Hand-over note, visit to a specialist maker of bench soldering equipment

They sell through dealers to small electronics shops that still solder connectors and through-hole parts by hand. They want a desktop soldering robot. The operator clamps a board and teaches the joints, then the machine brings a hot iron and solder wire to each one. It is a middle-priced machine, 300 a year.

What it must do:
- Travel 300 x 300 mm over the work and 80 mm up and down; turn the iron through 300 degrees. Speeds: 600 mm/s across, 200 mm/s vertical, 600 degrees/s turning.
- Carry 5 kg of fixture and boards, and a 2 kg tool on the head. Existing fixtures bolt down with M4 on a 20 mm grid and stand up to 60 mm tall.
- Return to a taught joint within 0.1 mm.
- Let the operator tilt the iron 10 degrees either way without teaching again. The tip must land softly.
- Feed 0.5 to 1.2 mm wire from 1 kg reels, up to 75 mm across with a 20 mm bore.

Where it stands:
- On a crowded bench under a shelf: 750 wide, 800 deep and 550 high, with reel and leads, at every position. Two people lift it, so 50 kg at most.
- 220 V mains. Flux, solder splashes and clipped leads fall on it all day.

Safety: the stop button cuts both motion and heat, and the head must not drop when power goes. The tip runs at 350 °C and must be earthed.

Dealers do the repairs with hand tools. They also sell a tip cleaner and a fume nozzle, so leave a connection and a mounting for those.

The maker runs a small machining and sheet-metal shop. There is no money for moulds, and the deburring drum takes nothing longer than 300 mm.

## Design

**What the speeds and loads ask for**

I expect the table to weigh about 1 kg, so 6 kg laden. The head comes to about 5.7 kg, or 8.7 kg with a 2 kg tool and a full reel. The vertical slide, iron and tool together weigh 3.6 kg, which is 35 N to lift and to hold. The 0.1 mm target is shared between frame, drives and spindle, so each may take only a few hundredths.

**The board moves and the bridge stands still**

A moving bridge would leave the board at rest. But beam, columns, rails, motor and head weigh about 12.5 kg, or 15.5 kg with tool and reel. A belt drive held to 36 N gives that 2.3 m/s², against 36 / 6 = 6 m/s² for a laden table.

An arm on one column opens up the work area. With the head 370 mm out, the same beam sags 85 x 370³ / (3 x 69,000 x 750,000) = 0.03 mm before the column bends. Held at both ends over 440 mm it sags about 0.003 mm.

So the table runs fore and aft under a fixed bridge. The price is depth: a 150 mm plate with 300 mm of travel sweeps 450 mm, and the base is 508 mm deep behind its console.

The columns are 25 x 120 mm hollow 6063 profiles with 5 mm side walls, bolted outside the base. Under 60 N sideways, with their tops free to tilt, they sway 60 x 238³ / (3 x 69,000 x 2 x 133,000) = 0.015 mm. Dowels locate the frame joints. Where two are used, one enters a hole and the other a slot, so their spacing need not be exact.

**Belts across, a screw down**

At 600 mm/s a 10 mm screw must turn 60 times a second, too fast for a stepper to keep useful torque. A 20-tooth, 3 mm pitch pulley moves 60 mm a turn and needs 10. The 1.2 N m motor holds 1.2 / 0.00955 = 126 N, and I count on 60 N at speed. Each belt run is tensioned to 35 N, because the motor's bearing takes 75 N. Near the motor the short run takes nearly all the load, so it goes loose above about 36 N, and acceleration must stay below that. When it pulls 36 N the bearing gets about 104 N, so the pulley needs an outboard bearing.

Vertically the choice reverses. On a 60 mm a turn belt, a 0.25 N m brake holds only 26 N of the 35 N. On a 10 mm lead ball screw it holds 0.25 x 2π / 0.01 = 157 N. At 200 mm/s the screw turns 20 times a second, where I expect 110 N from the motor; its belt, at 12 N a run, passes about 96 N before it goes slack.

A motor in line with the screw would bring the head to about 540 mm above the bench, leaving 10 mm under the shelf. I stand the motor beside the screw and join them by a short belt. The cover then ends at 447 mm.

X and Y each run on two 12 mm miniature rails against milled shoulders; Z has one.

**Turning and tilting without losing the joint**

A 2 kg tool 50 mm off the axis, with the iron, has an inertia of about 0.006 kg m². Reaching 600 degrees/s in 0.15 s takes 0.006 x 70 = 0.42 N m. A 0.4 N m motor fails directly; through a 3:1 belt I expect 0.7 N m at speed. The belt, at 12 N a run, passes 24 x 0.019 = 0.46 N m of that before it goes slack, so a full tool can't be turned up much faster.

The spindle is a 14 mm stainless shaft in two 12 x 24 bearings, their centres 34 mm apart. With 5 N of side drag at the tip, the shaft's bending moves it about 0.04 mm.

A plain pivot at the holder would swing the tip away from the joint. The iron hangs instead on a slotted arc of 92 mm radius centred on the tip, so but for play in the slot the tip stays on the turning axis through 13 degrees each way. A sprung slide gives the tip 4 mm of cushion. The wire nozzle rides on that slide and keeps its aim. Eight spare M2.5 holes in the arc take the fume nozzle.

**Keeping clippings out of the table drive**

The rails and belt lie under a raised sheet cover, and the saddle reaches round it to the fixture plate. The Y bed's walls rise to the deck, so debris that slips in beside the cover stays in the bed. Past the bed's ends only the cover would shield the electrics, and clippings could short live parts there. So the top sheets of console and rear panel run on to the bed as floors, notched 0.5 mm clear of its brackets and stops. The rear floor passes 3 mm above the Y motor; the front one lets the Y sensor's lead through a grommet. What falls beside a buffer lands on the stop's slanted foot. The gap between cover and saddle is only 1.5 mm, which keeps the plate low.

**Wire at the head**

The feeder rides beside the head, which keeps the wire tube short. A 14 mm knurled roller at 410 degrees/s feeds 50 mm/s. A sprung roller takes up the wire size. The inlet tube, ferrule and needle each have a funnel, and their bores pass 1.2 mm wire. The reel spindle stands on a raised lobe, so a 75 mm reel clears the guides, though by less than 2 mm.

**Made without moulds**

Four extruded sections serve the side members, bed, columns and beam. A die is cheap beside a mould, and the sawn lengths then need only local milling and drilling. The Y brackets, saddle and most head pieces are milled from 6061, which needs no more tooling than drilling jigs at 300 a year. Internal corners get cutter radii. Pins, spacers and most posts are turned from stainless 303. The bent covers are steel sheet, 1 to 1.5 mm thick, cut by laser. The head cover is too deep a U to leave the brake, so one side is welded on.

The 286 mm columns fit the drum. The other profiles, cross members, pan, decks and long covers do not, so their edges are chamfered by program.

Motors, rails, screw, belts, iron, heater controller, pendant and 24 V supply are bought.

**Stop, earth and leads**

One contact of the stop button tells the board. The other drops a relay that cuts the motors' supply and the heater. The same contact also cuts the brake's current, so the brake grips. An earth lead passes the R bearings to the iron's hanger, and the tip has its own earth in the iron's lead.

The head's motor and sensor leads climb inside the right column. With the iron's lead, which enters the beam from behind, they cross in an 18-link chain of 28 mm radius. That is only five diameters of the iron's lead. A broken core could cost the tip its earth, so this stretch is a dearer lead, rated for constant bending at 28 mm radius.

**Assembly and repair**

The base frame is doweled and bolted first, then its electronics go in. The Y bed is built aside with its belt clamped, then lowered in. Console, rear panel, saddle and fixture plate follow, then the columns, the finished bridge, the head, the feeder and the iron.

For service, each deck half slides out with the table in place. The head's motors and sensors unplug at one 24-way connector.

**Verdict on each target**

- Travel: met, 300 x 300 x 80 mm and 300 degrees. The lowest 3.5 mm lies below the bare plate's face, where the tip's cushion takes it.
- Speeds: to be tested; motor torque at speed is an estimate, and the X and Y pulleys need their outboard bearings first.
- 5 kg and 2 kg: the brake and drives have the force on paper; to be tested. At full load the head carries 8.7 x 0.6² / 2 = 1.6 J into buffers with 5 mm before the belt clamp meets the pulley.
- Fixture grid: M4 at 20 mm, met at 76 of 80 places; the plate's own screws must move to 80 mm apart fore and aft to free the rest. Fixture screws may stand out less than 1.5 mm below the plate, or they scrape the Y cover; at the holes over the saddle's walls they must end flush. The maker must say if its existing screws are short enough.
- 60 mm work: met; the tip rises 76.5 mm above the plate.
- 0.1 mm: to be tested. A full motor step is 0.3 mm, so it depends on microstepping.
- Tilt: met for angle, 13 degrees each way; missed for not teaching again. The slot nut's 6 - 5.7 = 0.3 mm of play can shift the tip by more than 0.1 mm, so it must fit closely and be pinned to the hanger. Soft landing: to be tested.
- Wire and reels: met by size, with less than 2 mm between the largest reel and the guides; feeding to be tested.
- Bench space: met, about 672 wide, 700 deep and 490 high, with reel and leads at the ends of travel. A mains plug at the back may add a few centimetres to the depth, still within 800.
- Mass: about 42 kg by estimate, under 50; to be weighed.
- 220 V: met; supply and heater controller both take it. 350 °C: to be tested with the bought iron.
- Stop and earth: provided; to be tested.
- Head held without power: to be tested with a sound Z belt; missed with a broken one.
- Splashes and clippings: to be tested; covers shield the drives, but the rails have no seals beyond their block wipers.
- Hand-tool repair: met for motors, belts, switches and electronics; missed for the pressed-in bearings, which need a press. Dealers get idlers, R spindle, and R shelf with ball screw and supports as spare units with their bearings fitted, though these cost more than a bearing.
- Cleaner and fume nozzle: provided for, with a 24 V, 0.2 A socket, T-slots in the side members and the arc's holes. Whether they suit isn't shown; the maker must give the current and fixings needed.
- No moulds, 300 mm drum: met.
- Price: not costed.

Some weak spots are still open. No axis has an encoder, so a lost step goes unseen until homing; the maker must say whether that will do, or X and Y need encoders. There is no crash sensor; a wrongly taught height on tall work can use up the 4 mm cushion, so the tip slide needs a switch that stops the machine. The brake acts through the short Z belt, so a broken belt lets the slide fall. That one can't stay: the brake must sit on the ball screw itself and, as it is open while the machine runs, needs a coarse turn sensor that makes it grip when the screw no longer follows the motor. The taller cover this may need and the drop before the brake grips have to be worked out. Leaning on the middle of the Y cover with about 80 N closes its gap, so it needs a stiffer section.

The model below doesn't show the moved brake with its sensor yet, nor the other changes named above. I can't release it to you until they are settled. The spare units follow with the dealers' parts list.

design.py (build123d, millimetres) builds the pieces and their assembly, and ends with product, the parts list, where each made piece names the folder of its shop programs. Its other words: bodies: what moves as one, the first standing still; joins: how the copies of a body hold; joints: a tree, each at 0 in the pose drawn; loose: taken away before the rest moves; flexible: thin and springy; stops: copies that meet at the end of a range; loops: pins that close a linkage; couples: gears, screws, belts and cables; springs: their two ends; cables: drawn only; order: each copy with the way it comes from, and how far; show: about six seconds of the product at work; in_place: wound, tied or threaded where it sits; carries: the load of its use; yearly: how many are made in a year; spec: the ratings, loads, sizes and flows of such a product; drives: what moves each axis; tools: tool points with their payload; unit: two parts of one bought reducer or screw. Part 1 of 5:

FILE: design.py
"""Desktop soldering robot: a table (Y) under a fixed bridge (X), a head that lowers (Z) and turns (R) the iron, and a wire feeder."""

from functools import cache
from itertools import pairwise
from math import ceil, cos, hypot, radians, sin, tan

from build123d import *


RIGHT, LEFT, BACK, FRONT, UP, DOWN = (1, 0, 0), (-1, 0, 0), (0, 1, 0), (0, -1, 0), (0, 0, 1), (0, 0, -1)
BOTH, CUT = (-1, 1), Mode.SUBTRACT

# ---------------------------------------------------------------- standard sizes
PITCH = {2.5: 0.45, 3: 0.5, 4: 0.7, 5: 0.8, 6: 1, 8: 1.25}
CLEARANCE = {2.5: 2.9, 3: 3.4, 4: 4.5, 5: 5.5, 6: 6.6, 8: 9}
COUNTERBORE = {3: 6, 4: 8, 5: 9.5, 6: 11}
CAP_HEAD = {3: (5.5, 2.5), 4: (7, 3), 5: (8.5, 4), 6: (10, 5)}  # ISO 4762: diameter, key
BUTTON_HEAD = {2.5: (4.7, 1.4, 1.5), 3: (5.7, 1.65, 2), 4: (7.6, 2.2, 2.5), 5: (9.5, 2.75, 3), 6: (10.5, 3.3, 4)}  # ISO 7380: diameter, height, key
THUMB_HEAD, THUMB_HIGH = {3: 9, 4: 13.5}, 4  # knurled
BEARING = {624: (4, 13, 5), 686: (6, 13, 5), 688: (8, 16, 5), 6901: (12, 24, 6)}
SEAT = {number: outside - 0.01 for number, (_, outside, _) in BEARING.items()}  # bored N7
LEAD_IN, DOWEL, DOWEL_SEAT, FRAME_DOWEL = 0.4, 5, 4.97, 16  # m6 dowels: the hole that holds one is reamed under size
DOWEL_SLOT = (6, DOWEL + 0.02)  # takes the second dowel of a pair, and points at the first
EDGE_BREAK = 0.3  # chamfer on the open edges of pieces too large to tumble; they are drawn sharp
N23_SIDE, N23_LONG, N23_BOLTS, N23_PILOT, N23_SHAFT, N23_FLANGE = 56.4, 56, 47.14, 38.1, 8, 5  # NEMA 23
N17_SIDE, N17_LONG, N17_BOLTS, N17_PILOT, N17_SHAFT = 42.3, 40, 31, 22, 5  # NEMA 17
SHAFT_OUT, SHAFT_FLAT, PILOT_PLAY = 24, 0.5, 0.3
RAIL_WIDE, RAIL_PITCH, RAIL_GRIP, GUIDE_HIGH, BLOCK_LONG, BLOCK_BOLTS = 12, 25, 3.5, 13, 34.7, (15, 20)  # MGN12C
TIP_BLOCK, TIP_BLOCK_BOLTS = (39.9, 20, 10), (16, 15)  # MGN9H
Y_RAIL_LONG, X_RAIL_LONG, SHOULDER = 400, 425, 1.5  # each rail is pushed against a milled shoulder
BLOCK_SPREAD = 29  # middle of a carriage to its blocks
SENSOR_BOLTS, BLOCK_THREAD, TIP_BLOCK_THREAD = 9.5, 3.5, 3  # threads as deep as MGN12C and MGN9H have them
CLINCH = {3: (4.2, 6.3, 1.5), 4: (5.4, 7.9, 2)}  # self-clinching nuts: shank, body, height
WASHER, TOOTHED, LUG_THICK, LUG_LONG = 0.8, 0.5, 0.8, 16  # ISO 7089 M4; DIN 6797 M4; ring terminal M4
LUG_STACK, LUG_WIRE = LUG_THICK + 2 * TOOTHED, TOOTHED + 2.2  # a toothed washer lies under each lug, and one on it
CLIP_BAND, CLIP_WIDE, CLIP_FOOT = 1, 10, 4.75  # P-clips; from the loop's inside to the screw
MAINS_LEAD, IRON_LEAD, POWER_LEAD, SIGNAL_LEAD, SENSOR_LEAD, BOND_LEAD, LEAD_BEND = 6, 5.5, 4, 3, 2.5, 2, 3.6  # diameters; a bend's radius in diameters

# ---------------------------------------------------------------- travel
X_TRAVEL, Y_TRAVEL, Z_TRAVEL, R_TRAVEL = 300, 300, 80, 300
HEAD_X, HEAD_Y, HEAD_Z = -135, 245, 285  # the R axis, at the lower rim of the head cover
TABLE_Y, SLIDE_RAISED = 111, 20  # the tip rises 76 over the plate; on the bare plate Z ends before the tip's cushion does

# ---------------------------------------------------------------- belt drives
# Each run is tensioned for the running load: 35 N on X and Y, 12 N on Z and R, within the 75 and 28 N that the motors' bearings take.
BELT_TEETH, TOOTH_PITCH, TOOTH, PULLEY_D, BELT_WIDE, BELT_THICK = 20, 3, (1.8, 1.2), 18.3, 15, 1.2  # HTD 3M
BELT_LEAD = BELT_TEETH * TOOTH_PITCH
BELT_OFF, MOUNT_THICK, WHEEL_WIDE, WHEEL_RIM = 19.5, 5, 18, 24  # from the motor's face to the middle of the belt
WHEEL = (BELT_OFF - WHEEL_WIDE / 2, BELT_OFF + WHEEL_WIDE / 2)
PIN_DRAW, TAKE_UP = 0.5, 6  # the idler's pin ends short, so that its screw clamps spacer, inner rings and sleeve
CLAMP_WIDE, CLAMP_LONG, CLAMP_THICK, CLAMP_BOLTS, CLAMP_TEETH = 27, 40, 5, 10.4, 6
BELT_BED = (BELT_WIDE + 0.5, BELT_THICK - 0.1)  # a clamp closes metal on metal, with the belt's back nipped in this channel
GT2_D, GT2_LARGE_D, GT2_WIDE, GT2_THICK, GT2_OFF = 12.2, 37.7, 6, 0.8, 10  # GT2, 20 and 60 teeth; hub end to belt
MOTOR_TAKE_UP, MOTOR_WAY = 1.6, 24  # the Z and R motors slide in slots to tension their belts

# ---------------------------------------------------------------- base (origin on the bench, under the front edge of the deck)
HALF, BASE_DEEP, FOOT_HIGH, DECK_Z, PLATE, SHEET = 220, 508, 18, 86, 3, 1.5
PAN_THICK = 4
PAN_Z = FOOT_HIGH + PAN_THICK
SIDE_IN, SIDE_WALL, T_SLOT_X, LEDGE_X, LEDGE_Z = 192, 8, 206, 184, 28
CROSS_Y, CROSS_WIDE, CROSS_THICK, CROSS_BOLTS, CROSS_PINS = (72, 408), 60, 10, 26, 48
FOOT_Y, FOOT_STUD, VENT_X = (28, 480), 6, (-110, 0)
OPENING_X, TAB_HALF = 45, 44.5  # under the Y cover
NOSE_Y, SLOPE, SLOPE_LONG, NOSE_Z, APRON_Y, CHEEK = -21, 33, 43, 39, -43, 2
BROW_Y, BROW_Z = NOSE_Y - SLOPE_LONG * cos(radians(SLOPE)), DECK_Z - SLOPE_LONG * sin(radians(SLOPE))
BUTTON_FIRST, BUTTON_PITCH, START_X, BUTTON_ROW = -26.5, 38.5, 175, 21
BUTTON_X, STOP_X = [*(BUTTON_FIRST + k * BUTTON_PITCH for k in range(4)), START_X], BUTTON_FIRST + 4 * BUTTON_PITCH
KEYPAD_X, KEYPAD, KEYPAD_WINDOW, KEYPAD_FILM, DISPLAY_AT = -120, (104, 30), (96, 22), 0.8, (-30, 5)
BLUE_KEYS = [(2, 7), (26, 7), (14, 1.5), (2, -3), (26, -3), (14, -8)]
ORANGE_KEYS = [(40, 1.5), (40, -8), (-42, -7), (-31, -7), (-20, -7)]
ROCKER_X, ROCKER_WINDOW, SOCKET_X, APRON_ROW, DE9_BOLTS = (83.5, 141), (28.2, 10.8), -144, 28, 12.5
BOARD_AT, BOARD, BOARD_BOLTS, BOARD_THICK, STANDOFF_HIGH = (116, 170), (110, 120), (100, 110), 1.6, 10
BOARD_TOP = FOOT_HIGH + STANDOFF_HIGH + BOARD_THICK
BOARD_PLUGS = {"Supply": (-49, -24), "Relay": (-40, -42), "Fan": (37, 53), "Keypad": (-31, -53), "Pendant": (-11, -53), "Buttons": (9, -53), "Stop": (27, -53),
               "Brake": (49, -8), "Cleaner": (49, -20),
               **{f"{axis} driver": (14 * k - 36, 53) for k, axis in enumerate(("Z", "R", "Feed", "X", "Y"))},
               **{f"{axis} sensor": (49, 42 - 12 * k) for k, axis in enumerate("RZXY")}}
DRIVER_X, DRIVER_Y, DRIVER_BOLTS = 112, [252 + 27 * k for k in range(5)], 47
SUPPLY_AT, SUPPLY_BOLTS, RELAY_AT, STRIP_AT, UNIT_BOLTS = (-115, 266), (50, 150), (-146, 122), (-86, 122), 23
SUPPLY_THREAD, SUPPLY_STEP, SUPPLY_TERMINALS = 3, (50, -107.5, -93, 16), {"mains": (40, -100), "24 V": (15, -100)}  # LRS-350: no screw goes deeper
FAN_X, FAN_BOLTS, INLET_X, INLET_BOLTS, GLAND_X, REAR_ROW = 130, 40, -100, 18, -160, 52
CLEANER_AT = (168, 69)  # socket for a tip cleaner's valve or brush

# ---------------------------------------------------------------- Y axis
BED_Y, BED_Z, BED_HALF, BED_FOOT, CHANNEL, Y_RAIL_X = (40, 440), (LEDGE_Z + CROSS_THICK, 67), 40, 52, BELT_OFF - MOUNT_THICK, 24
Y_MIDDLE = sum(BED_Y) / 2
TROUGH_X = (BED_FOOT - 1, BED_FOOT + 2)  # walls that carry the deck, and keep solder and clippings from the electrics
Y_BELT_Z, Y_MOTOR_Y, Y_IDLER_Y, BRACKET_THICK, BRACKET_X, Y_SENSOR_X = 53, 477, 18, 8, TAB_HALF, 28
Y_SENSOR_WAY = (Y_SENSOR_X + 4.5, 22)  # its lead passes the floor in front of the bed
BED_END_X, BED_END_Z = 35.5, (45, 61)  # threads in the bed's ends
Y_BUFFER_D, Y_BUFFER_LONG, Y_BUFFER_Z = 15, 10, 87  # stops the laden table before the saddle meets a bracket
Y_STOP_WIDE, Y_STOP_THICK, Y_STOP_NECK, Y_STOP_TOP = 18, 13, 77, 95
SADDLE_HALF, SADDLE_PAD, SADDLE_WING, SADDLE_WALL, SADDLE_HIGH = 47, 39, (7, 11), (60, 70), 24  # origin on top of the guide blocks
FIXTURE, GRID, GRID_COUNT, FIXTURE_BOLTS = (200, 150, 6), 20, (10, 8), (130, 60)
COVER_HALF, COVER_Y, COVER_Z, COVER_SKIRT = 48, (1, 507), 102.5, 10

# ---------------------------------------------------------------- bridge (origin in the middle of its front face)
BRIDGE_Y, BRIDGE_Z, BEAM_HALF, COLUMN_WIDE, COLUMN_DEEP, WALL = 385, 332, 28, 25, 120, 5
COLUMN_TOP, COLUMN_X = BRIDGE_Z - BEAM_HALF, HALF + COLUMN_WIDE / 2
COLUMN_VOIDS, COLUMN_BOLTS_Y = ((15, 43), (53, 108)), (48, 113)
SEAT_Y, CHAMBER, CHAMBER_HALF, DUCT, BEAM_BACK, X_RAIL_Z, MOTOR_NOTCH = 25, (32, 67), 17, (72, 101), 105, 14, -147
DUCT_Y, DUCT_X, SIDE_WAY, SIDE_WAY_Z = sum(DUCT) / 2, -22, (34, 18), 50  # the leads' way through beam and base
X_MOTOR_X, X_IDLER_X, X_SENSOR_AT, X_FLAG_X = -178, 200, (-185, 48), -30
HEATER_WAY_X, HEATER_WAY = -110, 20  # passes the plug of the iron's lead
X_BUFFER_D, X_BUFFER_LONG, X_BUFFER_Y, X_BUFFER_Z = 10, 10, 6.5, 10  # a pair takes the head's 1 J in 2.5 mm; clamp and pulley are then 2.5 apart
SENSOR_WAY = (-135, DUCT_Y - 10)
X_BELT_Y = DUCT[0] - BELT_OFF
STRIP_HALF, STRIP_THICK = 24, 3
CARRIAGE_HALF, CARRIAGE_Y, LIP_Y, CARRIAGE_Z = 45, (3, SEAT_Y - GUIDE_HIGH), -5, (-38, 44)
TONGUE_HALF, TONGUE_WIDE = 5, 22
X_CLAMP_X = (CLAMP_LONG - TONGUE_WIDE) / 2
CHAIN_PITCH, CHAIN_HIGH, CHAIN_WIDE, CHAIN_WALL, CHAIN_BAR, CHAIN_START, CHAIN_BOLTS, CHAIN_FOLD = 20, 15, 37, 3.5, 2, 5, 8, 42  # 10 x 30 inside, R28
CHAIN_ANGLES = [0, 0, 0, 6, 16, 30, 70, 110, 150, 169, 175, 180, 180, 180, 180, 180, 180, 180]  # of each link, from the fixed end
CHAIN_MIDWAY = [0, 0, 0, 2, 8, 19, 50, 90, 130, 161, 172, 178, 180, 180, 180, 180, 180, 180]  # rolled on by half a link
HEATER, HEATER_AT, HEATER_GAP, HEATER_SWITCH = (110, 170, 165), (350, 136), 4, (27.5, 59.5)

# ---------------------------------------------------------------- head (origin on the R axis, at the cover's lower rim)
HOOD_HALF, HOOD_FRONT, HOOD_HIGH, HOOD_SHEET, HOOD_BEND = 46, -46, 162, 1.2, 3
HOOD_SEAM = -30  # so deep a U cannot leave the brake: one side is welded on
BACK_Y = (BRIDGE_Y + LIP_Y - HEAD_Y - 10, BRIDGE_Y + LIP_Y - HEAD_Y)
BACK_HALF, BACK_HIGH = HOOD_HALF - HOOD_SHEET, HOOD_HIGH - HOOD_SHEET
BACK_SEAT, BACK_TAPER = 40, 0.5  # above the cover's side screws the plate narrows: at its welded lid the coated cover cannot spring open
Z_RAIL_X, Z_RAIL_Y, Z_RAIL_Z, Z_RAIL_LONG, Z_BLOCK_Z = -25, BACK_Y[0] + 1, 80, 155, (20.5, 55.5)
SCREW_X, SCREW_Y, SCREW_LEAD, NUT_Z, NUT_BOLTS = 22, 100, 10, (9, 44), 22.6  # ball screw 1210
Z_MOTOR_Y, Z_MOTOR_Z, Z_MOTOR_LONG, Z_PULLEY_Z, BRAKE = 54, 134, 48, 145, (40, 30)
SCREW_JOURNAL = 6  # under the root of the lock nut's M8x1
SUPPORT_X, LOWER_Z, UPPER_Z, UPPER_FRONT, Z_BUFFER_Y, Z_SENSOR_X = (2, 44), (8, 23), (119, 127, 139), 24, 120.5, 30
BUFFER_HIGH = 3
NIP_Z, LOCK_NUT_Z = UPPER_Z[2] + 0.1, Z_PULLEY_Z - 4  # the screw's bearings stand proud, so that the retainer clamps them
SLIDE_Y, SLIDE_X, SLIDE_Z, SHELF_Z = (Z_RAIL_Y - GUIDE_HIGH - 8, Z_RAIL_Y - GUIDE_HIGH), (-43, -9), (3, 72), (26, 36)  # slide at its lowest
R_MOTOR_AT, R_BELT_Z, HOUSING_Z, HOUSING_D, HOUSING_FLANGE, SPACER_HIGH = (-21.5, 54.5), 14, (22, 62), 32, 5, 3.5
R_SHAFT_D, R_JOURNAL = 14, BEARING[6901][0]
R_DRAW, WAVE_GAP, SLIP_SEAT = 0.3, 1.6, BEARING[6901][1] + 0.01  # the shaft ends short of its flag; the upper outer ring floats on a wave washer
R_FLAG_Z, POST_Y = HOUSING_Z[1] + SPACER_HIGH, (-39, -31)
VANE_LONG, VANE_THICK, VANE_ANGLE, STOP_RADIUS, STOP_SEAT = 22.5, 2, 112.5, 20.5, 7  # the vane trips its sensor 4 degrees before the end of the range
FEED_WAY = (81, 107)  # the motor's lead into the feeder housing
COUPLER_X, COUPLER_LANES, COUPLER_HIGH = (27, 38, 50), (-12, 8.3), 13  # the head's plug and socket
IRON_PLUG_D, IRON_PLUG_X, IRON_PLUG_Z, IRON_CLIP_X = 18, (38, 72, 104), 124, 56  # GX16

# ---------------------------------------------------------------- feeder (origin at the lower left corner of its plate's face)
FEEDER_AT, FEEDER_WIDE, FEEDER_HIGH, FEEDER_THICK = (48, 100, 38), 93, 120, 6
FEEDER_DEEP = BACK_Y[1] - FEEDER_AT[1]
WIRE_X, ROLLER_Y, ROLLER_Z, ROLLER_D, NIP = 86, -24, 60, 14, 0.4
WIRE_Y = ROLLER_Y - (ROLLER_D + NIP) / 2
PIVOT_Y, PIVOT_Z, PINCH_OPEN = WIRE_Y - (NIP + BEARING[624][1]) / 2, 33.7, 5
BLOCK_X, BLOCK_DEEP, ARM_X, ARM_Y, LEVER_X = (57, 67, 75), 50, (75.2, 82), (-45, -33), (48, 56.8)
PINCH_AT, PINCH_SPRING, GUIDE_Z, POST_AT = (78.6, 47), 12, (72, 82), (8, 58)
SPINDLE_AT, SPINDLE_LONG, LOBE_R = (77, 129), 78, 8  # raised on a lobe, so that a 1 kg reel, 75 across with a bore of 20, hangs free
REEL_WASHER = (30, 3)
INLET_D, INLET_BORE, INLET_Z = 3.5, 1.7, (ROLLER_Z + 5, 86)
WIRE_BORE, FUNNEL_D, FUNNEL_ANGLE = 1.4, 3.1, 60  # wire to 1.2; each mouth that it meets is a funnel
GUARD_X, GUARD_Z, GUARD_SHEET, FEED_LEAD_X = (1, 75), (28, 84), 1, 18
OUTLET_Z, FERRULE_D, FERRULE_LONG, FERRULE_SEAT, TUBE_SEAT = (25, 51), 4, 14, 12, 10

# ---------------------------------------------------------------- iron holder (origin at the tip, z along the iron)
TIP_Z, LEAN, SWING = 126.5, 11, 2.5  # the iron leans and swings about its tip, which so stays on the R axis
HUB_HALF, HUB_Y, HUB_Z, HUB_SLIT, HANGER_LOW = 18, (-10.5, 28), (106.5, 118.5), 1.5, 87
LEAD_CLIP_Y = 24
ARC_R, ARC_WIDE, ARC_Y, ARC_HALF, SLOT_HALF, ARC_STEP, ARC_ROWS, SLOT_BOLTS = 92, 16, (29, 35), 42, 36, 12, 5.5, 8.5
HANGER_BACK, SLOT_FLOOR, SLOT_NUT_WIDE, TILT = 49.5, 2.5, 5.7, 13
HOLDER_HALF, HOLDER_Y, HOLDER_Z, HOLDER_FOOT = 17, (23, ARC_Y[0]), (40, 100), 47
SEAT_HALF, SEAT_Z, SEAT_BACK, CAP_FRONT, SPLIT, IRON_D = 14.5, (58, 88), 13, -12, 0.5, 16
TIP_BLOCK_Z, TIP_RAIL_Z, TIP_RAIL_LONG, EAR_Y = 75, 77, 46, 8
YIELD_AT, LUG_TOP, YIELD, YIELD_SPRING = (-28.5, 7), 64, 4, 19
NOZZLE_X, NOZZLE_Y, SWIVEL_Z, BARREL_Z, BARREL_D = 25.5, -9, 39, 22, 13
NEEDLE_RISE, NEEDLE_END, NEEDLE_MOUTH = 40, BARREL_D / 2 + 6, 2.2

# ---------------------------------------------------------------- where the units stand
BASE = Location()
END_FOR_END = Pos(0, BASE_DEEP, 0) * Rot(0, 0, 180)
PANEL = Pos(0, NOSE_Y, DECK_Z) * Rot(SLOPE, 0, 0) * Pos(0, -BUTTON_ROW, 0)
APRON = Pos(0, APRON_Y, APRON_ROW) * Rot(90, 0, 0)
TABLE = Pos(0, TABLE_Y, BED_Z[1] + GUIDE_HIGH)
Y_STOPS = {"Front": Pos(-BED_END_X, BED_Y[0], 0), "Rear": Pos(-BED_END_X, BED_Y[1], 0) * Rot(0, 0, 180)}
Y_BUFFER_AT = (0, (BED_Y[1] - BED_Y[0] - Y_TRAVEL) / 2 - SADDLE_HALF - Y_BUFFER_LONG, Y_BUFFER_Z)  # on its stop block
BRIDGE = Pos(0, BRIDGE_Y, BRIDGE_Z)
CARRIAGE = BRIDGE * Pos(HEAD_X, 0, 0)
HEAD = Pos(HEAD_X, HEAD_Y, HEAD_Z)
SLIDE = HEAD * Pos(0, 0, SLIDE_RAISED)
VANE = SLIDE * Pos(0, 0, R_FLAG_Z) * Rot(0, 0, VANE_ANGLE)
FEEDER = HEAD * Pos(FEEDER_AT)
TOOL = Pos(HEAD_X, HEAD_Y, TIP_Z)
LEANED = Rot(LEAN, 0, 0)
IRON = TOOL * LEANED * Rot(0, -SWING, 0)
CONTROLLER = Pos(-HALF - COLUMN_WIDE - HEATER_GAP - HEATER[0] / 2, *HEATER_AT)
PENDANT = Pos(-142, 30, DECK_Z)
PENDANT_HIGH, KEY_PITCH, KEY_COUNT, KEY_START = 15.5, (12.5, 15), (6, 8), 16
R_SHAFT_Z = (TIP_Z + HUB_Z[0] - HEAD_Z - SLIDE_RAISED, R_FLAG_Z - R_DRAW)

CHAIN_PINS = [(CHAIN_START, BEAM_HALF + CHAIN_HIGH / 2)]
for angle in CHAIN_ANGLES:
    CHAIN_PINS.append((CHAIN_PINS[-1][0] + CHAIN_PITCH * cos(radians(angle)), CHAIN_PINS[-1][1] + CHAIN_PITCH * sin(radians(angle))))
CHAIN_END_X = CHAIN_PINS[-1][0] - HEAD_X
CHAIN = [BRIDGE * Pos(x, DUCT_Y, z) * Rot(0, -angle, 0) for (x, z), angle in zip(CHAIN_PINS, CHAIN_ANGLES)]
CHAIN_RUN = CHAIN_PINS[-1][1] + BRIDGE_Z - HEAD_Z
CHAIN_SHELF = CHAIN_RUN - CHAIN_HIGH / 2
CHAIN_Y = BRIDGE_Y + DUCT_Y - HEAD_Y


# ================================================================ modelling aids
def facing(at, way, x_dir=None):
    """A place whose z points along way."""
    return Plane(origin=at, z_dir=way, x_dir=x_dir).location


def spot(frame, point):
    return tuple((frame * Pos(*point)).position)


def heading(frame, way):
    return tuple(Vector(spot(frame, way)) - frame.position)


def about(half, middle=0):
    return middle - half, middle + half


def square(wide, long=None, at=(0, 0)):
    return [(at[0] + i * wide / 2, at[1] + j * (long or wide) / 2) for i in BOTH for j in BOTH]


def row(pitch, count, middle=0):
    return [middle + pitch * (k - (count - 1) / 2) for k in range(count)]


def on_arc(radius, angle, y):
    return radius * sin(radians(angle)), y, radius * cos(radians(angle))


def outline(corners):
    """A sketch through corners (u, v) or (u, v, fillet radius)."""
    with BuildSketch() as sketch:
        Polygon(*[c[:2] for c in corners], align=None)
        for u, v, radius in (c for c in corners if len(c) == 3):
            fillet(sketch.vertices().sort_by_distance((u, v, 0))[0], radius)
    return sketch.sketch


def oblong(u, v, radius=0):
    return outline([(a, b, radius) if radius else (a, b) for a, b in ((u[0], v[0]), (u[1], v[0]), (u[1], v[1]), (u[0], v[1]))])


def slots(places, long, wide, angle=0):
    with BuildSketch() as sketch:
        with Locations(*places):
            SlotOverall(long, wide, rotation=angle)
    return sketch.sketch


def strip(line, thick, radius=None):
    """Section of a bent sheet: the metal lies left of line, and radius is the inside radius of each bend."""
    radius, points = radius or thick, [Vector(*p) for p in line]
    lefts = [Vector(0, 0, 1).cross(b - a).normalized() for a, b in zip(points, points[1:])]
    near, far = [], []
    for p, a, b in zip(points, lefts[:1] + lefts, lefts + lefts[-1:]):
        q, turn = p + (a + b) * (thick / (1 + a.dot(b))), a.cross(b).Z
        near.append((p.X, p.Y, radius + thick * (turn > 0)) if abs(turn) > 1e-6 else (p.X, p.Y))
        far.append((q.X, q.Y, radius + thick * (turn < 0)) if abs(turn) > 1e-6 else (q.X, q.Y))
    return outline(near + far[::-1])


def prism(axis, span, sketch, mode=Mode.ADD):
    """Extrudes a sketch over span: along X it is drawn in (y, z), along Y in (x, z), along Z in (x, y)."""
    plane, way = {"X": (Plane.YZ, RIGHT), "Y": (Plane.XZ, BACK), "Z": (Plane.XY, UP)}[axis]
    extrude(Pos(Vector(way) * min(span)) * (plane * sketch), max(span) - min(span), dir=way, mode=mode)


def block(x, y, z, mode=Mode.ADD):
    with Locations((min(x), min(y), min(z))):
        Box(max(x) - min(x), max(y) - min(y), max(z) - min(z), align=Align.MIN, mode=mode)


def rod(d, places, way, long, mode=Mode.ADD):
    with Locations(*[facing(p, way) for p in places]):
        Cylinder(d / 2, long, align=(Align.CENTER, Align.CENTER, Align.MIN), mode=mode)


def turned(steps, mode=Mode.ADD):
    """Revolves a profile of (diameter, z) about Z."""
    profile = [(0, steps[0][1]), *((d / 2, z) for d, z in steps), (0, steps[-1][1])]
    revolve(Plane.XZ * outline(profile), Axis.Z, mode=mode)


def barrel(d, z, edge=LEAD_IN):
    """A profile of one diameter, chamfered at both ends."""
    return [(d - 2 * edge, z[0]), (d, z[0] + edge), (d, z[1] - edge), (d - 2 * edge, z[1])]


def cone(d, places, way, angle=90):
    with Locations(*[facing(p, way) for p in places]):
        Cone(d / 2, 0, d / 2 / tan(radians(angle / 2)), align=(Align.CENTER, Align.CENTER, Align.MIN), mode=CUT)


def hole(d, places, way, deep, lead_in=0):
    rod(d, places, way, deep, CUT)
    if lead_in:
        cone(d + 2 * lead_in, places, way)


class Screws:
    """A pattern of like screws: heads bear at points and look along way, grip is what they clamp, frame is their unit's place."""

    def __init__(self, name, kind, d, long, grip, way, points, frame=BASE, finish="stainless steel"):
        self.name, self.kind, self.d, self.long, self.grip, self.frame, self.finish = name, kind, d, long, grip, frame, finish
        self.way, self.points = Vector(way), [Vector(p) for p in points]
        self.names = [f"{name}-{k + 1}" for k in range(len(points))]

    def under(self, depth):
        return [p - self.way * depth for p in self.points]

    def copies(self):
        screw = make_screw(self.kind, self.d, self.long)
        return [self.frame * facing(p, self.way) * screw for p in self.points]

    def nuts(self, nut, sheet):
        return [self.frame * facing(p, -self.way) * nut for p in self.under(self.grip + sheet)]

    def washers(self, washer, depth):
        return [self.frame * facing(p, self.way) * washer for p in self.under(depth)]

    def step(self):
        return {"put": self.names, "from": heading(self.frame, self.way), "travel": self.long + 2}


class Dowels:
    """A pattern of the frame's dowels: each is pressed held deep under its point, and stands out along way."""

    def __init__(self, name, way, points, frame=BASE, held=FRAME_DOWEL / 2):
        self.name, self.way, self.points, self.frame, self.held = name, Vector(way), [Vector(p) for p in points], frame, held
        self.names = [f"{name}-{k + 1}" for k in range(len(points))]

    def copies(self):
        dowel = round_part(barrel(DOWEL, (0, FRAME_DOWEL)))
        return [self.frame * facing(p - self.way * self.held, self.way) * dowel for p in self.points]


def clear(*patterns, sunk=0):
    """Clearance holes, counterbored by sunk; countersunk screws get their cone."""
    for s in patterns:
        hole(CLEARANCE[s.d], s.points, -s.way, s.grip)
        if s.kind == "ISO10642":
            cone(2.24 * s.d, s.points, -s.way)
        if sunk:
            hole(COUNTERBORE[s.d], s.points, s.way, sunk)


def slotted(s, sunk=0):
    """Slots along y for the upright screws of a motor that tensions its belt."""
    places, z = [(p.X, p.Y) for p in s.points], s.points[0].Z
    for wide, deep in ((CLEARANCE[s.d], -s.grip), (COUNTERBORE[s.d], sunk)):
        if deep:
            prism("Z", (z, z + deep * s.way.Z), slots(places, wide + MOTOR_TAKE_UP, wide, 90), CUT)


def clinched(s, sheet):
    """Holes for self-clinching nuts."""
    hole(CLINCH[s.d][0], s.under(s.grip), -s.way, sheet)


def reamed(d, places, way):
    """Blind dowel holes: a dowel is pressed to the bottom of its seat, and ends short in the other."""
    deep = FRAME_DOWEL / 2 + (d == DOWEL)
    hole(d, places, way, deep, LEAD_IN)
    cone(d, [p + Vector(way) * deep for p in places], way, 140)


def dowel_slot(at, other, way, deep):
    """Its flanks keep a piece from turning about the other dowel; its length takes up the scatter of their distance."""
    mouth, (long, wide) = Plane(origin=at, x_dir=Vector(other) - Vector(at), z_dir=way), DOWEL_SLOT
    extrude(mouth * slots([(0, 0)], long, wide), deep, mode=CUT)
    extrude(mouth * slots([(0, 0)], long + 2 * LEAD_IN, wide + 2 * LEAD_IN), 2 * LEAD_IN, taper=45, mode=CUT)


def dowel_pair(first, second, way, thick):
    """A reamed hole and a slot through a wall."""
    hole(DOWEL, [first], way, thick, LEAD_IN)
    dowel_slot(second, first, way, thick)


def belt_grooves(at):
    """Grooves under a place's face for the teeth of both ends of a belt that runs along its y."""
    with Locations(*[at * Pos(0, s * k * TOOTH_PITCH, 0) for s in BOTH for k in range(1, CLAMP_TEETH + 1)]):
        Box(CLAMP_WIDE, TOOTH[0], 2 * TOOTH[1], mode=CUT)


def tapped(*patterns, through=0):
    """Tapped holes: through a wall of that thickness, or blind with two pitches to spare and a deeper drill."""
    for s in patterns:
        pitch = PITCH[s.d]
        thread = through or ceil(2 * (s.long - s.grip + 2 * pitch)) / 2
        hole(s.d, s.under(s.grip), -s.way, thread)
        if not through:
            drilled = thread + ceil(4 * pitch) / 2
            hole(s.d - pitch, s.under(s.grip), -s.way, drilled)
            cone(s.d - pitch, s.under(s.grip + drilled), -s.way, 140)


# ================================================================ screw patterns
# Set screws, and all screws on motors, idlers, table and head but those that set the iron, go in with medium thread locker.
CAP, BUTTON, SUNK, GRUB, THUMB = "ISO4762", "ISO7380", "ISO10642", "ISO4026", "knurled thumb screw"
BLACK_STEEL = "blackened steel"
Y_MOTOR = facing((BELT_OFF, Y_MOTOR_Y, Y_BELT_Z), LEFT, UP)
Y_IDLER = facing((BELT_OFF, Y_IDLER_Y, Y_BELT_Z), LEFT, UP)
X_MOTOR = BRIDGE * facing((X_MOTOR_X, DUCT[0], 0), FRONT, UP)
X_IDLER = BRIDGE * facing((X_IDLER_X, DUCT[0], 0), FRONT, UP)
Z_MOTOR = HEAD * Pos(SCREW_X, Z_MOTOR_Y, Z_MOTOR_Z)
Z_SCREW = HEAD * Pos(SCREW_X, SCREW_Y, 0)
R_MOTOR = SLIDE * facing((*R_MOTOR_AT, SHELF_Z[1]), DOWN, LEFT)
R_PULLEY_OFF = SHELF_Z[1] - R_BELT_Z - GT2_OFF
FEED_MOTOR = FEEDER * facing((BLOCK_X[1], ROLLER_Y, ROLLER_Z), RIGHT, UP)
ROLLER_SPAN, ROLLER_GRUB_AT, PULLEY_GRUB_AT, GT2_GRUB_AT, LARGE_GRUB_AT = (9, 22), 12.5, 7, 3.2, 5.7
Y_CLAMP_Z, Y_FLANGE_Z = Y_BELT_Z + PULLEY_D / 2 - TABLE.position.Z, -11  # the belt block's flange passes under the guide blocks

# Earth studs, with x along the lug: in the pan the inlet's own, and one each for rear panel, console and head
# Paint and anodising are masked off 12 across under every toothed washer, and in the decks' countersinks and all threads.
PAN_EARTHS = [facing((x, y, PAN_Z), UP, way) for x, y, way in ((-130, 462, RIGHT), (-60, 462, BACK), (163, 12, FRONT), (95, 452, RIGHT))]
REAR_EARTH, CHEEK_EARTH = facing((-60, BASE_DEEP, 62), FRONT, DOWN), facing((HALF - CHEEK, -22, 64), LEFT, DOWN)
EARTHS = [*((at, PAN_THICK) for at in PAN_EARTHS), (REAR_EARTH, SHEET), (CHEEK_EARTH, CHEEK)]
BRACKET_LUG, SLIDE_LUG = HEAD * facing((42, 185, CHAIN_SHELF), UP, LEFT), SLIDE * facing((-14, 28, SHELF_Z[1]), UP, LEFT)
SHELF_LUG, HANGER_LUG = SLIDE * facing((-31, 22, SHELF_Z[0]), DOWN, FRONT), TOOL * facing((-HUB_HALF, 25.5, HANGER_LOW + 4.5), LEFT, UP)
HEAD_LUGS = {"Bracket": BRACKET_LUG, "Slide": SLIDE_LUG, "Shelf": SHELF_LUG, "Hanger": HANGER_LUG}

# Dowels square the frame and keep it so
CROSS_DOWELS = Dowels("Cross member dowel", DOWN, [(x, y, LEDGE_Z) for c in CROSS_Y for x, y in square(2 * LEDGE_X, CROSS_PINS, (0, c))], held=CROSS_THICK)
BED_DOWELS = Dowels("Bed dowel", UP, [((BED_HALF + BED_FOOT) / 2, y, BED_Z[0]) for y in CROSS_Y], held=CROSS_THICK)
SIDES = dict(zip(BOTH, ("Left", "Right")))
COLUMN_DOWELS = {s: Dowels(f"{n} column dowel", (s, 0, 0), [(s * HALF, BRIDGE_Y + y, SIDE_WAY_Z) for y in COLUMN_BOLTS_Y]) for s, n in SIDES.items()}
BEAM_DOWELS = {s: Dowels(f"{n} beam dowel", (s, 0, 0), [(s * HALF, 39, z) for z in about(22.5)], BRIDGE) for s, n in SIDES.items()}
BRIDGE_DOWELS = Dowels("Bridge dowel", UP, [(x, COLUMN_VOIDS[0][0] / 2, -BEAM_HALF) for x in about(COLUMN_X)], BRIDGE)

CROSS_SCREWS = Screws("Cross member screw", CAP, 6, 20, LEDGE_Z - FOOT_HIGH, DOWN, [(x, y, FOOT_HIGH) for c in CROSS_Y for x, y in square(2 * LEDGE_X, CROSS_BOLTS, (0, c))])
PAN_SCREWS = Screws("Pan screw", BUTTON, 4, 10, PAN_THICK + TOOTHED, DOWN, [(x, y, FOOT_HIGH - TOOTHED) for x, y in square(2 * LEDGE_X, 110, (0, Y_MIDDLE))])
FEET = [(s * LEDGE_X, y, FOOT_HIGH) for s in BOTH for y in FOOT_Y]
CONSOLE_SCREWS = Screws("Console screw", BUTTON, 4, 8, PAN_THICK, DOWN, [(x, y, FOOT_HIGH) for x, y in square(2 * HALF - 26, 22, (0, -20))])
DECK_SCREWS = Screws("Deck screw", SUNK, 3, 8, PLATE, UP, [(s * LEDGE_X, y, DECK_Z) for s in BOTH for y in row(150, 4, BASE_DEEP / 2)])
REAR_SCREWS = Screws("Rear panel screw", BUTTON, 4, 8, SHEET, BACK, [(x, BASE_DEEP + SHEET, z) for x, z in square(2 * HALF - SIDE_WALL, 38, (0, 50))])
SUPPLY_SCREWS = Screws("Supply screw", BUTTON, 4, 8, PAN_THICK + TOOTHED + WASHER, DOWN, [(x, y, FOOT_HIGH - TOOTHED - WASHER) for x, y in square(*SUPPLY_BOLTS, SUPPLY_AT)])
DRIVER_SCREWS = Screws("Driver screw", CAP, 3, 6, 3, UP, [(x, y, PAN_Z + 3) for y in DRIVER_Y for x in about(DRIVER_BOLTS, DRIVER_X)])
RELAY_SCREWS = Screws("Relay screw", CAP, 3, 6, 3, UP, [(x, at[1], PAN_Z + 3) for at in (RELAY_AT, STRIP_AT) for x in about(UNIT_BOLTS, at[0])])
BOARD_SCREWS = Screws("Board screw", BUTTON, 3, 6, BOARD_THICK, UP, [(x, y, BOARD_TOP) for x, y in square(*BOARD_BOLTS, BOARD_AT)])
FAN_SCREWS = Screws("Fan screw", BUTTON, 4, 10, SHEET, BACK, [(x, BASE_DEEP + SHEET, z) for x, z in square(FAN_BOLTS, at=(FAN_X, REAR_ROW))])
INLET_SCREWS = Screws("Inlet screw", BUTTON, 3, 10, 3, BACK, [(x, BASE_DEEP + SHEET + 3, REAR_ROW) for x in about(INLET_BOLTS, INLET_X)])
BED_SCREWS = Screws("Bed screw", CAP, 5, 14, 5, UP, [(x, y, BED_Z[0] + 5) for c in CROSS_Y for x, y in square(BED_HALF + BED_FOOT, 36, (0, c))])
Y_RAIL_SCREWS = Screws("Y rail screw", CAP, 3, 10, RAIL_GRIP, UP, [(s * Y_RAIL_X, y, BED_Z[1] + RAIL_GRIP) for s in BOTH for y in row(RAIL_PITCH, Y_RAIL_LONG // RAIL_PITCH, Y_MIDDLE)])
IDLER_BRACKET_SCREWS = Screws("Idler bracket screw", CAP, 4, 12, 3.8, FRONT, [(BED_END_X, BED_Y[0] - 3.8, z) for z in BED_END_Z])
MOTOR_BRACKET_SCREWS = Screws("Motor bracket screw", CAP, 4, 12, 3.8, BACK, [(p.X, BED_Y[1] + 3.8, p.Z) for p in IDLER_BRACKET_SCREWS.points])
Y_STOP_SCREWS = {end: Screws(f"{end} stop screw", CAP, 4, 16, 8.8, FRONT, [(0, -8.8, z) for z in BED_END_Z], at) for end, at in Y_STOPS.items()}
Y_MOTOR_SCREWS = Screws("Y motor screw", CAP, 4, 10, N23_FLANGE, RIGHT, [(BELT_OFF + N23_FLANGE, y, z) for y, z in square(N23_BOLTS, at=(Y_MOTOR_Y, Y_BELT_Z))])
Y_IDLER_SCREW = Screws("Y idler screw", BUTTON, 4, 12, WASHER + MOUNT_THICK + PIN_DRAW, DOWN, [(0, 0, -WASHER)], Y_IDLER)
X_IDLER_SCREW = Screws("X idler screw", BUTTON, 4, 12, Y_IDLER_SCREW.grip, DOWN, Y_IDLER_SCREW.points, X_IDLER)
Y_PULLEY_GRUB = Screws("Y pulley set screw", GRUB, 4, 5, 0, RIGHT, [(N23_SHAFT / 2 - SHAFT_FLAT + 5, 0, PULLEY_GRUB_AT)], Y_MOTOR)
X_PULLEY_GRUB = Screws("X pulley set screw", GRUB, 4, 5, 0, RIGHT, Y_PULLEY_GRUB.points, X_MOTOR)
Y_SENSOR_Y = BED_Y[0] - BRACKET_THICK / 2
Y_SENSOR_SCREWS = Screws("Y sensor screw", CAP, 3, 8, 3, UP, [(x, Y_SENSOR_Y, DECK_Z + 3) for x in about(SENSOR_BOLTS, Y_SENSOR_X)])
SADDLE_SCREWS = Screws("Saddle screw", CAP, 3, 10, 7, UP, [(x, y, 7) for at in square(2 * Y_RAIL_X, 2 * BLOCK_SPREAD) for x, y in square(*BLOCK_BOLTS[::-1], at)], TABLE)
Y_CLAMP_SCREWS = Screws("Y clamp screw", CAP, 3, 12, Y_FLANGE_Z - Y_CLAMP_Z, UP, [(x, 0, Y_FLANGE_Z) for x in about(CLAMP_BOLTS)], TABLE)
BELT_BLOCK_SCREWS = Screws("Belt block screw", CAP, 4, 16, 6.8, UP, [(0, y, 6.8) for y in about(13)], TABLE)
Y_FLAG_SCREWS = Screws("Y flag screw", BUTTON, 3, 6, 1, UP, [(Y_SENSOR_X - 6.5, y, SADDLE_WING[1] + 1) for y in (-42, -31)], TABLE)
FIXTURE_SCREWS = Screws("Fixture screw", BUTTON, 4, 12, 3.5, UP, [(x, y, SADDLE_HIGH + 3.5) for x, y in square(*FIXTURE_BOLTS)], TABLE)
COVER_BLOCK_SCREWS = Screws("Cover block screw", CAP, 4, 12, 8.5, UP, [(x, y, DECK_Z + 8.5) for y in (COVER_Y[0] + 7.5, COVER_Y[1] - 7.5) for x in about(30)])
Y_COVER_SCREWS = Screws("Y cover screw", BUTTON, 3, 8, SHEET, FRONT, [(x, COVER_Y[0], DECK_Z + 5.5) for x in about(41)])
Y_COVER_REAR_SCREWS = Screws("Y cover rear screw", BUTTON, 3, 8, SHEET, BACK, [(p.X, COVER_Y[1], p.Z) for p in Y_COVER_SCREWS.points])

COLUMN_SCREWS = {s: Screws(f"{n} column screw", CAP, 6, 14, WALL, (s, 0, 0), [(s * (HALF + WALL), BRIDGE_Y + y, z) for y in (21, 62) for z in about(16, SIDE_WAY_Z)]) for s, n in SIDES.items()}
BEAM_SCREWS = {s: Screws(f"{n} beam screw", CAP, 5, 25, 15, (s, 0, 0), [(s * (HALF + 15), y, z) for y in (30, 67) for z in about(22)], BRIDGE) for s, n in SIDES.items()}
BRIDGE_SCREWS = Screws("Bridge screw", CAP, 6, 60, 49, UP, [(s * COLUMN_X, y, 49 - BEAM_HALF) for s in BOTH for y in COLUMN_BOLTS_Y], BRIDGE)
STRIP_SCREWS = Screws("Strip screw", SUNK, 4, 10, STRIP_THICK, FRONT, [(x, -STRIP_THICK, z) for x, z in square(474, 18)], BRIDGE, BLACK_STEEL)
X_RAIL_SCREWS = Screws("X rail screw", CAP, 3, 10, RAIL_GRIP, FRONT, [(x, SEAT_Y - RAIL_GRIP, s * X_RAIL_Z) for s in BOTH for x in row(RAIL_PITCH, X_RAIL_LONG // RAIL_PITCH)], BRIDGE)
X_MOTOR_SCREWS = Screws("X motor screw", CAP, 4, 14, N23_FLANGE, BACK, [(x, DUCT[0] + N23_FLANGE, z) for x, z in square(N23_BOLTS, at=(X_MOTOR_X, 0))], BRIDGE)
X_SENSOR_SCREWS = Screws("X sensor screw", CAP, 3, 8, 3, UP, [(X_SENSOR_AT[0], y, BEAM_HALF + 3) for y in about(SENSOR_BOLTS, X_SENSOR_AT[1])], BRIDGE)
CHAIN_SCREWS = Screws("Chain screw", SUNK, 3, 8, CHAIN_BAR, UP, [(CHAIN_START + CHAIN_BOLTS, y, BEAM_HALF + CHAIN_BAR) for y in about(CHAIN_BOLTS, DUCT_Y)], BRIDGE)
HEATER_SCREWS = Screws("Controller screw", BUTTON, 4, 10, HEATER_GAP, RIGHT, [(-HALF - COLUMN_WIDE, BRIDGE_Y + y, z) for y in (-13, COLUMN_DEEP + 8) for z in (165, 265)])
HEATER_BRACKET_SCREWS = Screws("Controller bracket screw", SUNK, 4, 12, HEATER_GAP, LEFT, [(p.X - HEATER_GAP, BRIDGE_Y + y, p.Z) for y in COLUMN_BOLTS_Y for p in HEATER_SCREWS.points[:2]])
CARRIAGE_SCREWS = Screws("Carriage screw", CAP, 3, 8, 5, FRONT, [(x, CARRIAGE_Y[1] - 5, z) for at in square(2 * BLOCK_SPREAD, 2 * X_RAIL_Z) for x, z in square(*BLOCK_BOLTS, at)], CARRIAGE)
TONGUE_SCREWS = Screws("Tongue screw", CAP, 4, 12, 4.5, FRONT, [(x, CARRIAGE_Y[1] - 4.5, 0) for x in about(5.5)], CARRIAGE)
X_CLAMP_SCREWS = Screws("X clamp screw", BUTTON, 3, 12, CLAMP_THICK, DOWN, [(X_CLAMP_X, y, -PULLEY_D / 2 - CLAMP_THICK) for y in about(CLAMP_BOLTS, X_BELT_Y)], CARRIAGE)
X_STOPS = {s: [(s * HALF, X_BUFFER_Y, z) for z in about(X_BUFFER_Z)] for s in BOTH}
X_FLAG_SCREWS = Screws("X flag screw", BUTTON, 3, 6, 1, UP, [(x, 7.5, CARRIAGE_Z[1] + 1) for x in about(4, X_FLAG_X)], CARRIAGE)

HEAD_SCREWS = Screws("Head screw", CAP, 4, 14, 5, FRONT, [(x, BACK_Y[1] - 5, z) for x in (-39, 23) for z in about(BEAM_HALF + 5, BRIDGE_Z - HEAD_Z)], HEAD)
HEAD_DOWELS = [(-8, BACK_Y[0], z) for z in about(BEAM_HALF + 5, BRIDGE_Z - HEAD_Z)]
Z_RAIL_SCREWS = Screws("Z rail screw", CAP, 3, 10, RAIL_GRIP, FRONT, [(Z_RAIL_X, Z_RAIL_Y - RAIL_GRIP, z) for z in row(RAIL_PITCH, 6, Z_RAIL_Z)], HEAD)
LOWER_SCREWS = Screws("Lower support screw", CAP, 4, 16, 9, FRONT, [(x, BACK_Y[0] - 9, 15.5) for x in (11, 36)], HEAD)
UPPER_SCREWS = Screws("Upper support screw", CAP, 4, 12, 5, BACK, [(x, BACK_Y[0] + 5, 133) for x in (7, 37)], HEAD)
RETAINER_SCREWS = Screws("Retainer screw", BUTTON, 3, 6, NIP_Z + SHEET - UPPER_Z[2], UP, [(x, SCREW_Y, NIP_Z + SHEET) for x in about(12.5, SCREW_X)], HEAD)
Z_MOTOR_SCREWS = Screws("Z motor screw", CAP, 3, 8, UPPER_Z[2] - Z_MOTOR_Z, UP, [(x, y, UPPER_Z[2]) for x, y in square(N17_BOLTS, at=(SCREW_X, Z_MOTOR_Y))], HEAD)
Z_PULLEY_GRUB = Screws("Z pulley set screw", GRUB, 3, 6, 0, RIGHT, [(N17_SHAFT / 2 - SHAFT_FLAT + 6, 0, GT2_GRUB_AT)], Z_MOTOR * Pos(0, 0, Z_PULLEY_Z - Z_MOTOR_Z))
R_PULLEY_GRUB = Screws("R pulley set screw", GRUB, 3, 6, 0, RIGHT, Z_PULLEY_GRUB.points, R_MOTOR * Pos(0, 0, R_PULLEY_OFF))
SCREW_PULLEY_GRUB = Screws("Screw pulley set screw", GRUB, 3, 5, 0, RIGHT, [(SCREW_JOURNAL / 2 - SHAFT_FLAT + 5, 0, GT2_GRUB_AT)], Z_SCREW * Pos(0, 0, Z_PULLEY_Z))
Z_SENSOR_SCREWS = Screws("Z sensor screw", CAP, 3, 8, 3, FRONT, [(x, UPPER_FRONT - 3, Z_MOTOR_Z) for x in about(SENSOR_BOLTS, Z_SENSOR_X)], HEAD)
HOOD_SCREWS = {s: Screws(f"{n} cover screw", BUTTON, 3, 6, HOOD_SHEET, (s, 0, 0), [(s * HOOD_HALF, sum(BACK_Y) / 2, z) for z in (5, 30)], HEAD) for s, n in SIDES.items()}
LID_SCREWS = Screws("Lid screw", BUTTON, 3, 6, HOOD_SHEET, UP, [(x, sum(BACK_Y) / 2, HOOD_HIGH) for x in about(37)], HEAD)
BRACKET_SCREWS = Screws("Chain bracket screw", BUTTON, 4, 10, PLATE, BACK, [(x, BACK_Y[1] + PLATE, z) for x in (-10, 32) for z in (102, 114)], HEAD)
CHAIN_END_SCREWS = Screws("Chain end screw", SUNK, 3, 6, CHAIN_BAR, UP, [(CHAIN_END_X + CHAIN_BOLTS, y, CHAIN_SHELF + CHAIN_BAR) for y in about(CHAIN_BOLTS, CHAIN_Y)], HEAD)
COUPLER_SCREWS = Screws("Head socket screw", CAP, 3, 6, 3, UP, [(sum(COUPLER_X[1:]) / 2, CHAIN_Y + y, CHAIN_SHELF + 3) for y in (COUPLER_LANES[0] - 4, COUPLER_LANES[0] - 12)], HEAD)
IRON_CLIP_SCREW = Screws("Socket clip screw", BUTTON, 3, 5, 2 * CLIP_BAND, BACK, [(IRON_CLIP_X, BACK_Y[1] + PLATE + 2 * CLIP_BAND, IRON_PLUG_Z - IRON_PLUG_D / 2 - CLIP_FOOT)], HEAD)
SLIDE_SCREWS = Screws("Slide screw", CAP, 3, 8, 5, FRONT, [(x, SLIDE_Y[1] - 5, z) for at in Z_BLOCK_Z for x, z in square(*BLOCK_BOLTS[::-1], (Z_RAIL_X, at))], SLIDE)
SHELF_SCREWS = Screws("Shelf screw", CAP, 4, 16, 8, UP, [(x, y, SHELF_Z[1] + 8) for x, y in square(20, 14, (-26, 92))], SLIDE)
SHELF_DOWELS, R_STOP = [(-26, y, SHELF_Z[1] + SHELF_SCREWS.grip) for y in about(7, 92)], spot(Rot(0, 0, VANE_ANGLE), (-STOP_RADIUS, 0, SHELF_Z[1]))
NUT_SCREWS = Screws("Ball nut screw", BUTTON, 4, 16, NUT_Z[1] - SHELF_Z[1], UP, [(x, y, NUT_Z[1]) for x, y in square(NUT_BOLTS, at=(SCREW_X, SCREW_Y))], SLIDE)

R_MOTOR_SCREWS = Screws("R motor screw", CAP, 3, 10, 6.5, DOWN, [(x, y, SHELF_Z[1] - 6.5) for x, y in square(N17_BOLTS, at=R_MOTOR_AT)], SLIDE)
HOUSING_SCREWS = Screws("R housing screw", CAP, 3, 12, HOUSING_FLANGE, UP, [(x, y, SHELF_Z[1] + HOUSING_FLANGE) for x, y in square(28)], SLIDE)
LARGE_PULLEY_GRUB = Screws("Large pulley set screw", GRUB, 4, 6, 0, RIGHT, [(R_SHAFT_D / 2 - SHAFT_FLAT + 6, 0, LARGE_GRUB_AT)], SLIDE)
R_FLAG_SCREWS = Screws("R flag screw", BUTTON, 3, 8, VANE_THICK, UP, [(x, 0, VANE_THICK) for x in about(3)], VANE)
LUG_SCREWS = {name: Screws(f"{name} lug screw", BUTTON, 4, 10, LUG_STACK, UP, [(0, 0, LUG_STACK)], at) for name, at in HEAD_LUGS.items()}
POST_SCREWS = Screws("Sensor post screw", CAP, 3, 16, 10, DOWN, [(x, sum(POST_Y) / 2, SHELF_Z[0]) for x in about(4.5)], SLIDE)
R_SENSOR_SCREWS = Screws("R sensor screw", CAP, 3, 8, 3, BACK, [(0, POST_Y[1] + 3, z) for z in about(SENSOR_BOLTS, R_FLAG_Z + VANE_THICK / 2)], SLIDE)
Z_FLAG_SCREWS = Screws("Z flag screw", BUTTON, 3, 6, 1, UP, [(Z_SENSOR_X + 7, y, SHELF_Z[1] + 1) for y in (5, 13)], SLIDE)

FEEDER_SCREWS = Screws("Feeder housing screw", BUTTON, 3, 5, SHEET, FRONT, [(x, FEEDER_DEEP - SHEET, z) for x in (20, 70) for z in (62, 88)], FEEDER)
FEEDER_PLATE_SCREWS = Screws("Feeder plate screw", SUNK, 3, 10, FEEDER_THICK, FRONT, [(x, 0, z) for x, z in square(78, 110, (FEEDER_WIDE / 2, FEEDER_HIGH / 2))], FEEDER)
FEEDER_BLOCK_SCREWS = Screws("Feeder block screw", SUNK, 3, 12, FEEDER_THICK, BACK, [(x, FEEDER_THICK, z) for x, z in ((71, 52), (71, 68), (62, PIVOT_Z))], FEEDER)
FEED_MOTOR_SCREWS = Screws("Feed motor screw", CAP, 3, 8, 4.5, RIGHT, [(BLOCK_X[1] + 4.5, y, z) for y, z in square(N17_BOLTS, at=(ROLLER_Y, ROLLER_Z))], FEEDER)
ROLLER_GRUB = Screws("Roller set screw", GRUB, 3, 4, 0, RIGHT, [(N17_SHAFT / 2 - SHAFT_FLAT + 4, 0, ROLLER_GRUB_AT)], FEED_MOTOR)
PINCH_GRUBS = Screws("Pinch set screw", GRUB, 3, 4, 0, FRONT, [(sum(x) / 2, PIVOT_Y - 2 - 4, z) for x, z in ((ARM_X, PIVOT_Z), (LEVER_X, PIVOT_Z), (ARM_X, ROLLER_Z))], FEEDER)
OUTLET_SCREWS = Screws("Outlet block screw", SUNK, 3, 12, FEEDER_THICK, BACK, [(WIRE_X, FEEDER_THICK, z) for z in (32, 44)], FEEDER)
FERRULE_GRUB = Screws("Ferrule set screw", GRUB, 3, 4, 0, RIGHT, [(WIRE_X + FERRULE_D / 2 + 4, WIRE_Y, OUTLET_Z[0] + FERRULE_SEAT / 2)], FEEDER)
GUIDE_SCREWS = Screws("Guide post screw", SUNK, 4, 12, FEEDER_THICK, BACK, [(WIRE_X, FEEDER_THICK, z) for z in GUIDE_Z], FEEDER)
TUBE_SCREW = Screws("Inlet tube screw", THUMB, 3, 5, 0, RIGHT, [(WIRE_X + INLET_D / 2 + 5, WIRE_Y, GUIDE_Z[0])], FEEDER, "#6e2a22 paint")
SPINDLE_SCREW = Screws("Spindle screw", SUNK, 5, 16, FEEDER_THICK, BACK, [(SPINDLE_AT[0], FEEDER_THICK, SPINDLE_AT[1])], FEEDER)
SPOOL_SCREW = Screws("Spool screw", THUMB, 4, 12, REEL_WASHER[1], FRONT, [(SPINDLE_AT[0], -SPINDLE_LONG - REEL_WASHER[1], SPINDLE_AT[1])], FEEDER)
GUARD_POST_SCREW = Screws("Cover post screw", SUNK, 3, 12, FEEDER_THICK, BACK, [(POST_AT[0], FEEDER_THICK, POST_AT[1])], FEEDER)
GUARD_SCREWS = Screws("Feeder cover screw", BUTTON, 3, 6, GUARD_SHEET, FRONT, [(x, -BLOCK_DEEP - GUARD_SHEET, z) for x, z in (POST_AT, (63.5, PIVOT_Z))], FEEDER, BLACK_STEEL)

HUB_SCREW = Screws("Hub screw", CAP, 4, 14, 6 + HUB_SLIT / 2, FRONT, [(12.5, -6, sum(HUB_Z) / 2)], TOOL)
LEAD_CLIP_SCREW = Screws("Lead clip screw", BUTTON, 3, 8, 2 * CLIP_BAND, RIGHT, [(HUB_HALF + 2 * CLIP_BAND, LEAD_CLIP_Y - IRON_LEAD / 2 - CLIP_FOOT, sum(HUB_Z) / 2)], TOOL)
HANGER_SCREWS = Screws("Hanger screw", BUTTON, 4, 20, HUB_Z[1] - HUB_Z[0], UP, [(x, 22.5, HUB_Z[1]) for x in about(6)], TOOL, BLACK_STEEL)
SLOT_SCREWS = Screws("Slot screw", CAP, 3, 20, HANGER_BACK - ARC_Y[1], heading(LEANED, BACK), [spot(LEANED, on_arc(ARC_R, a, HANGER_BACK)) for a in about(SLOT_BOLTS)], TOOL)
HOLDER_SCREWS = Screws("Holder screw", BUTTON, 2.5, 10, HOLDER_Y[1] - HOLDER_Y[0], FRONT, [on_arc(r, a, HOLDER_Y[0]) for r in about(ARC_ROWS, ARC_R) for a in about(ARC_STEP / 2)], IRON)
TIP_RAIL_SCREWS = Screws("Tip rail screw", CAP, 3, 8, 3, FRONT, [(0, HOLDER_Y[0] - 3, z) for z in about(10, TIP_RAIL_Z)], IRON)
SEAT_SCREWS = Screws("Seat screw", CAP, 3, 5, 2.5, FRONT, [(x, SEAT_BACK - 2.5, z) for x, z in square(*TIP_BLOCK_BOLTS[::-1], (0, TIP_BLOCK_Z))], IRON)
IRON_CAP_SCREWS = Screws("Iron cap screw", CAP, 3, 16, 9, FRONT, [(x, SPLIT - 9, SEAT_Z[0] + 4) for x in about(10.7)], IRON, BLACK_STEEL)
YIELD_POST_SCREW = Screws("Spring post screw", SUNK, 3, 12, HOLDER_FOOT - HOLDER_Z[0], DOWN, [(*YIELD_AT, HOLDER_Z[0])], IRON)
CUP_SCREW = Screws("Spring cup screw", BUTTON, 3, 6, 2, UP, [(*YIELD_AT, LUG_TOP + YIELD_SPRING + 2)], IRON)
SWIVEL_SCREW = Screws("Swivel screw", THUMB, 4, 12, SEAT_BACK - EAR_Y, BACK, [(NOZZLE_X, SEAT_BACK, SWIVEL_Z)], IRON)
ROD_SCREWS = Screws("Nozzle rod screw", THUMB, 3, 5, 0, RIGHT, [(NOZZLE_X + 2 + 5, NOZZLE_Y, z) for z in (SWIVEL_Z, BARREL_Z)], IRON)
NEEDLE_SCREW = Screws("Needle screw", THUMB, 3, 5, 0, BACK, [(NOZZLE_X, 1.5 + 5, BARREL_Z)], IRON)


def seen_from(frame, screws):
    """The same pattern in another unit's coordinates."""
    move = frame.inverse() * screws.frame
    return Screws(screws.name, screws.kind, screws.d, screws.long, screws.grip, heading(move, screws.way), [spot(move, p) for p in screws.points], frame)


def end_tapped(screws, z, way):
    """The blind thread for one screw of a pattern in the end of a turned piece, whose face at z looks along way."""
    tapped(Screws(screws.name, screws.kind, screws.d, screws.long - screws.grip, 0, way, [(0, 0, z)]))


# ================================================================ base
def side_section(s):
    top = DECK_Z - PLATE
    t_slot = [(T_SLOT_X + x, z) for x, z in ((3, DECK_Z), (3, top), (5.5, top), (5.5, top - 5), (-5.5, top - 5), (-5.5, top), (-3, top), (-3, DECK_Z))]
    rim = [(LEDGE_X - 8, PAN_Z), (HALF, PAN_Z), (HALF, DECK_Z - 1), (HALF - 1, DECK_Z), *t_slot, (SIDE_IN, DECK_Z), (SIDE_IN, top), (LEDGE_X - 6, top),
           (LEDGE_X - 6, top - 5), (SIDE_IN, top - 5), (SIDE_IN, LEDGE_Z), (LEDGE_X - 8, LEDGE_Z)]
    with BuildSketch() as section:
        add(outline([(s * x, z) for x, z in rim][::s]))
        add(oblong(sorted((s * (SIDE_IN + 4), s * (HALF - SIDE_WALL))), (PAN_Z + 5, top - 9), 1), mode=CUT)
    return section.sketch
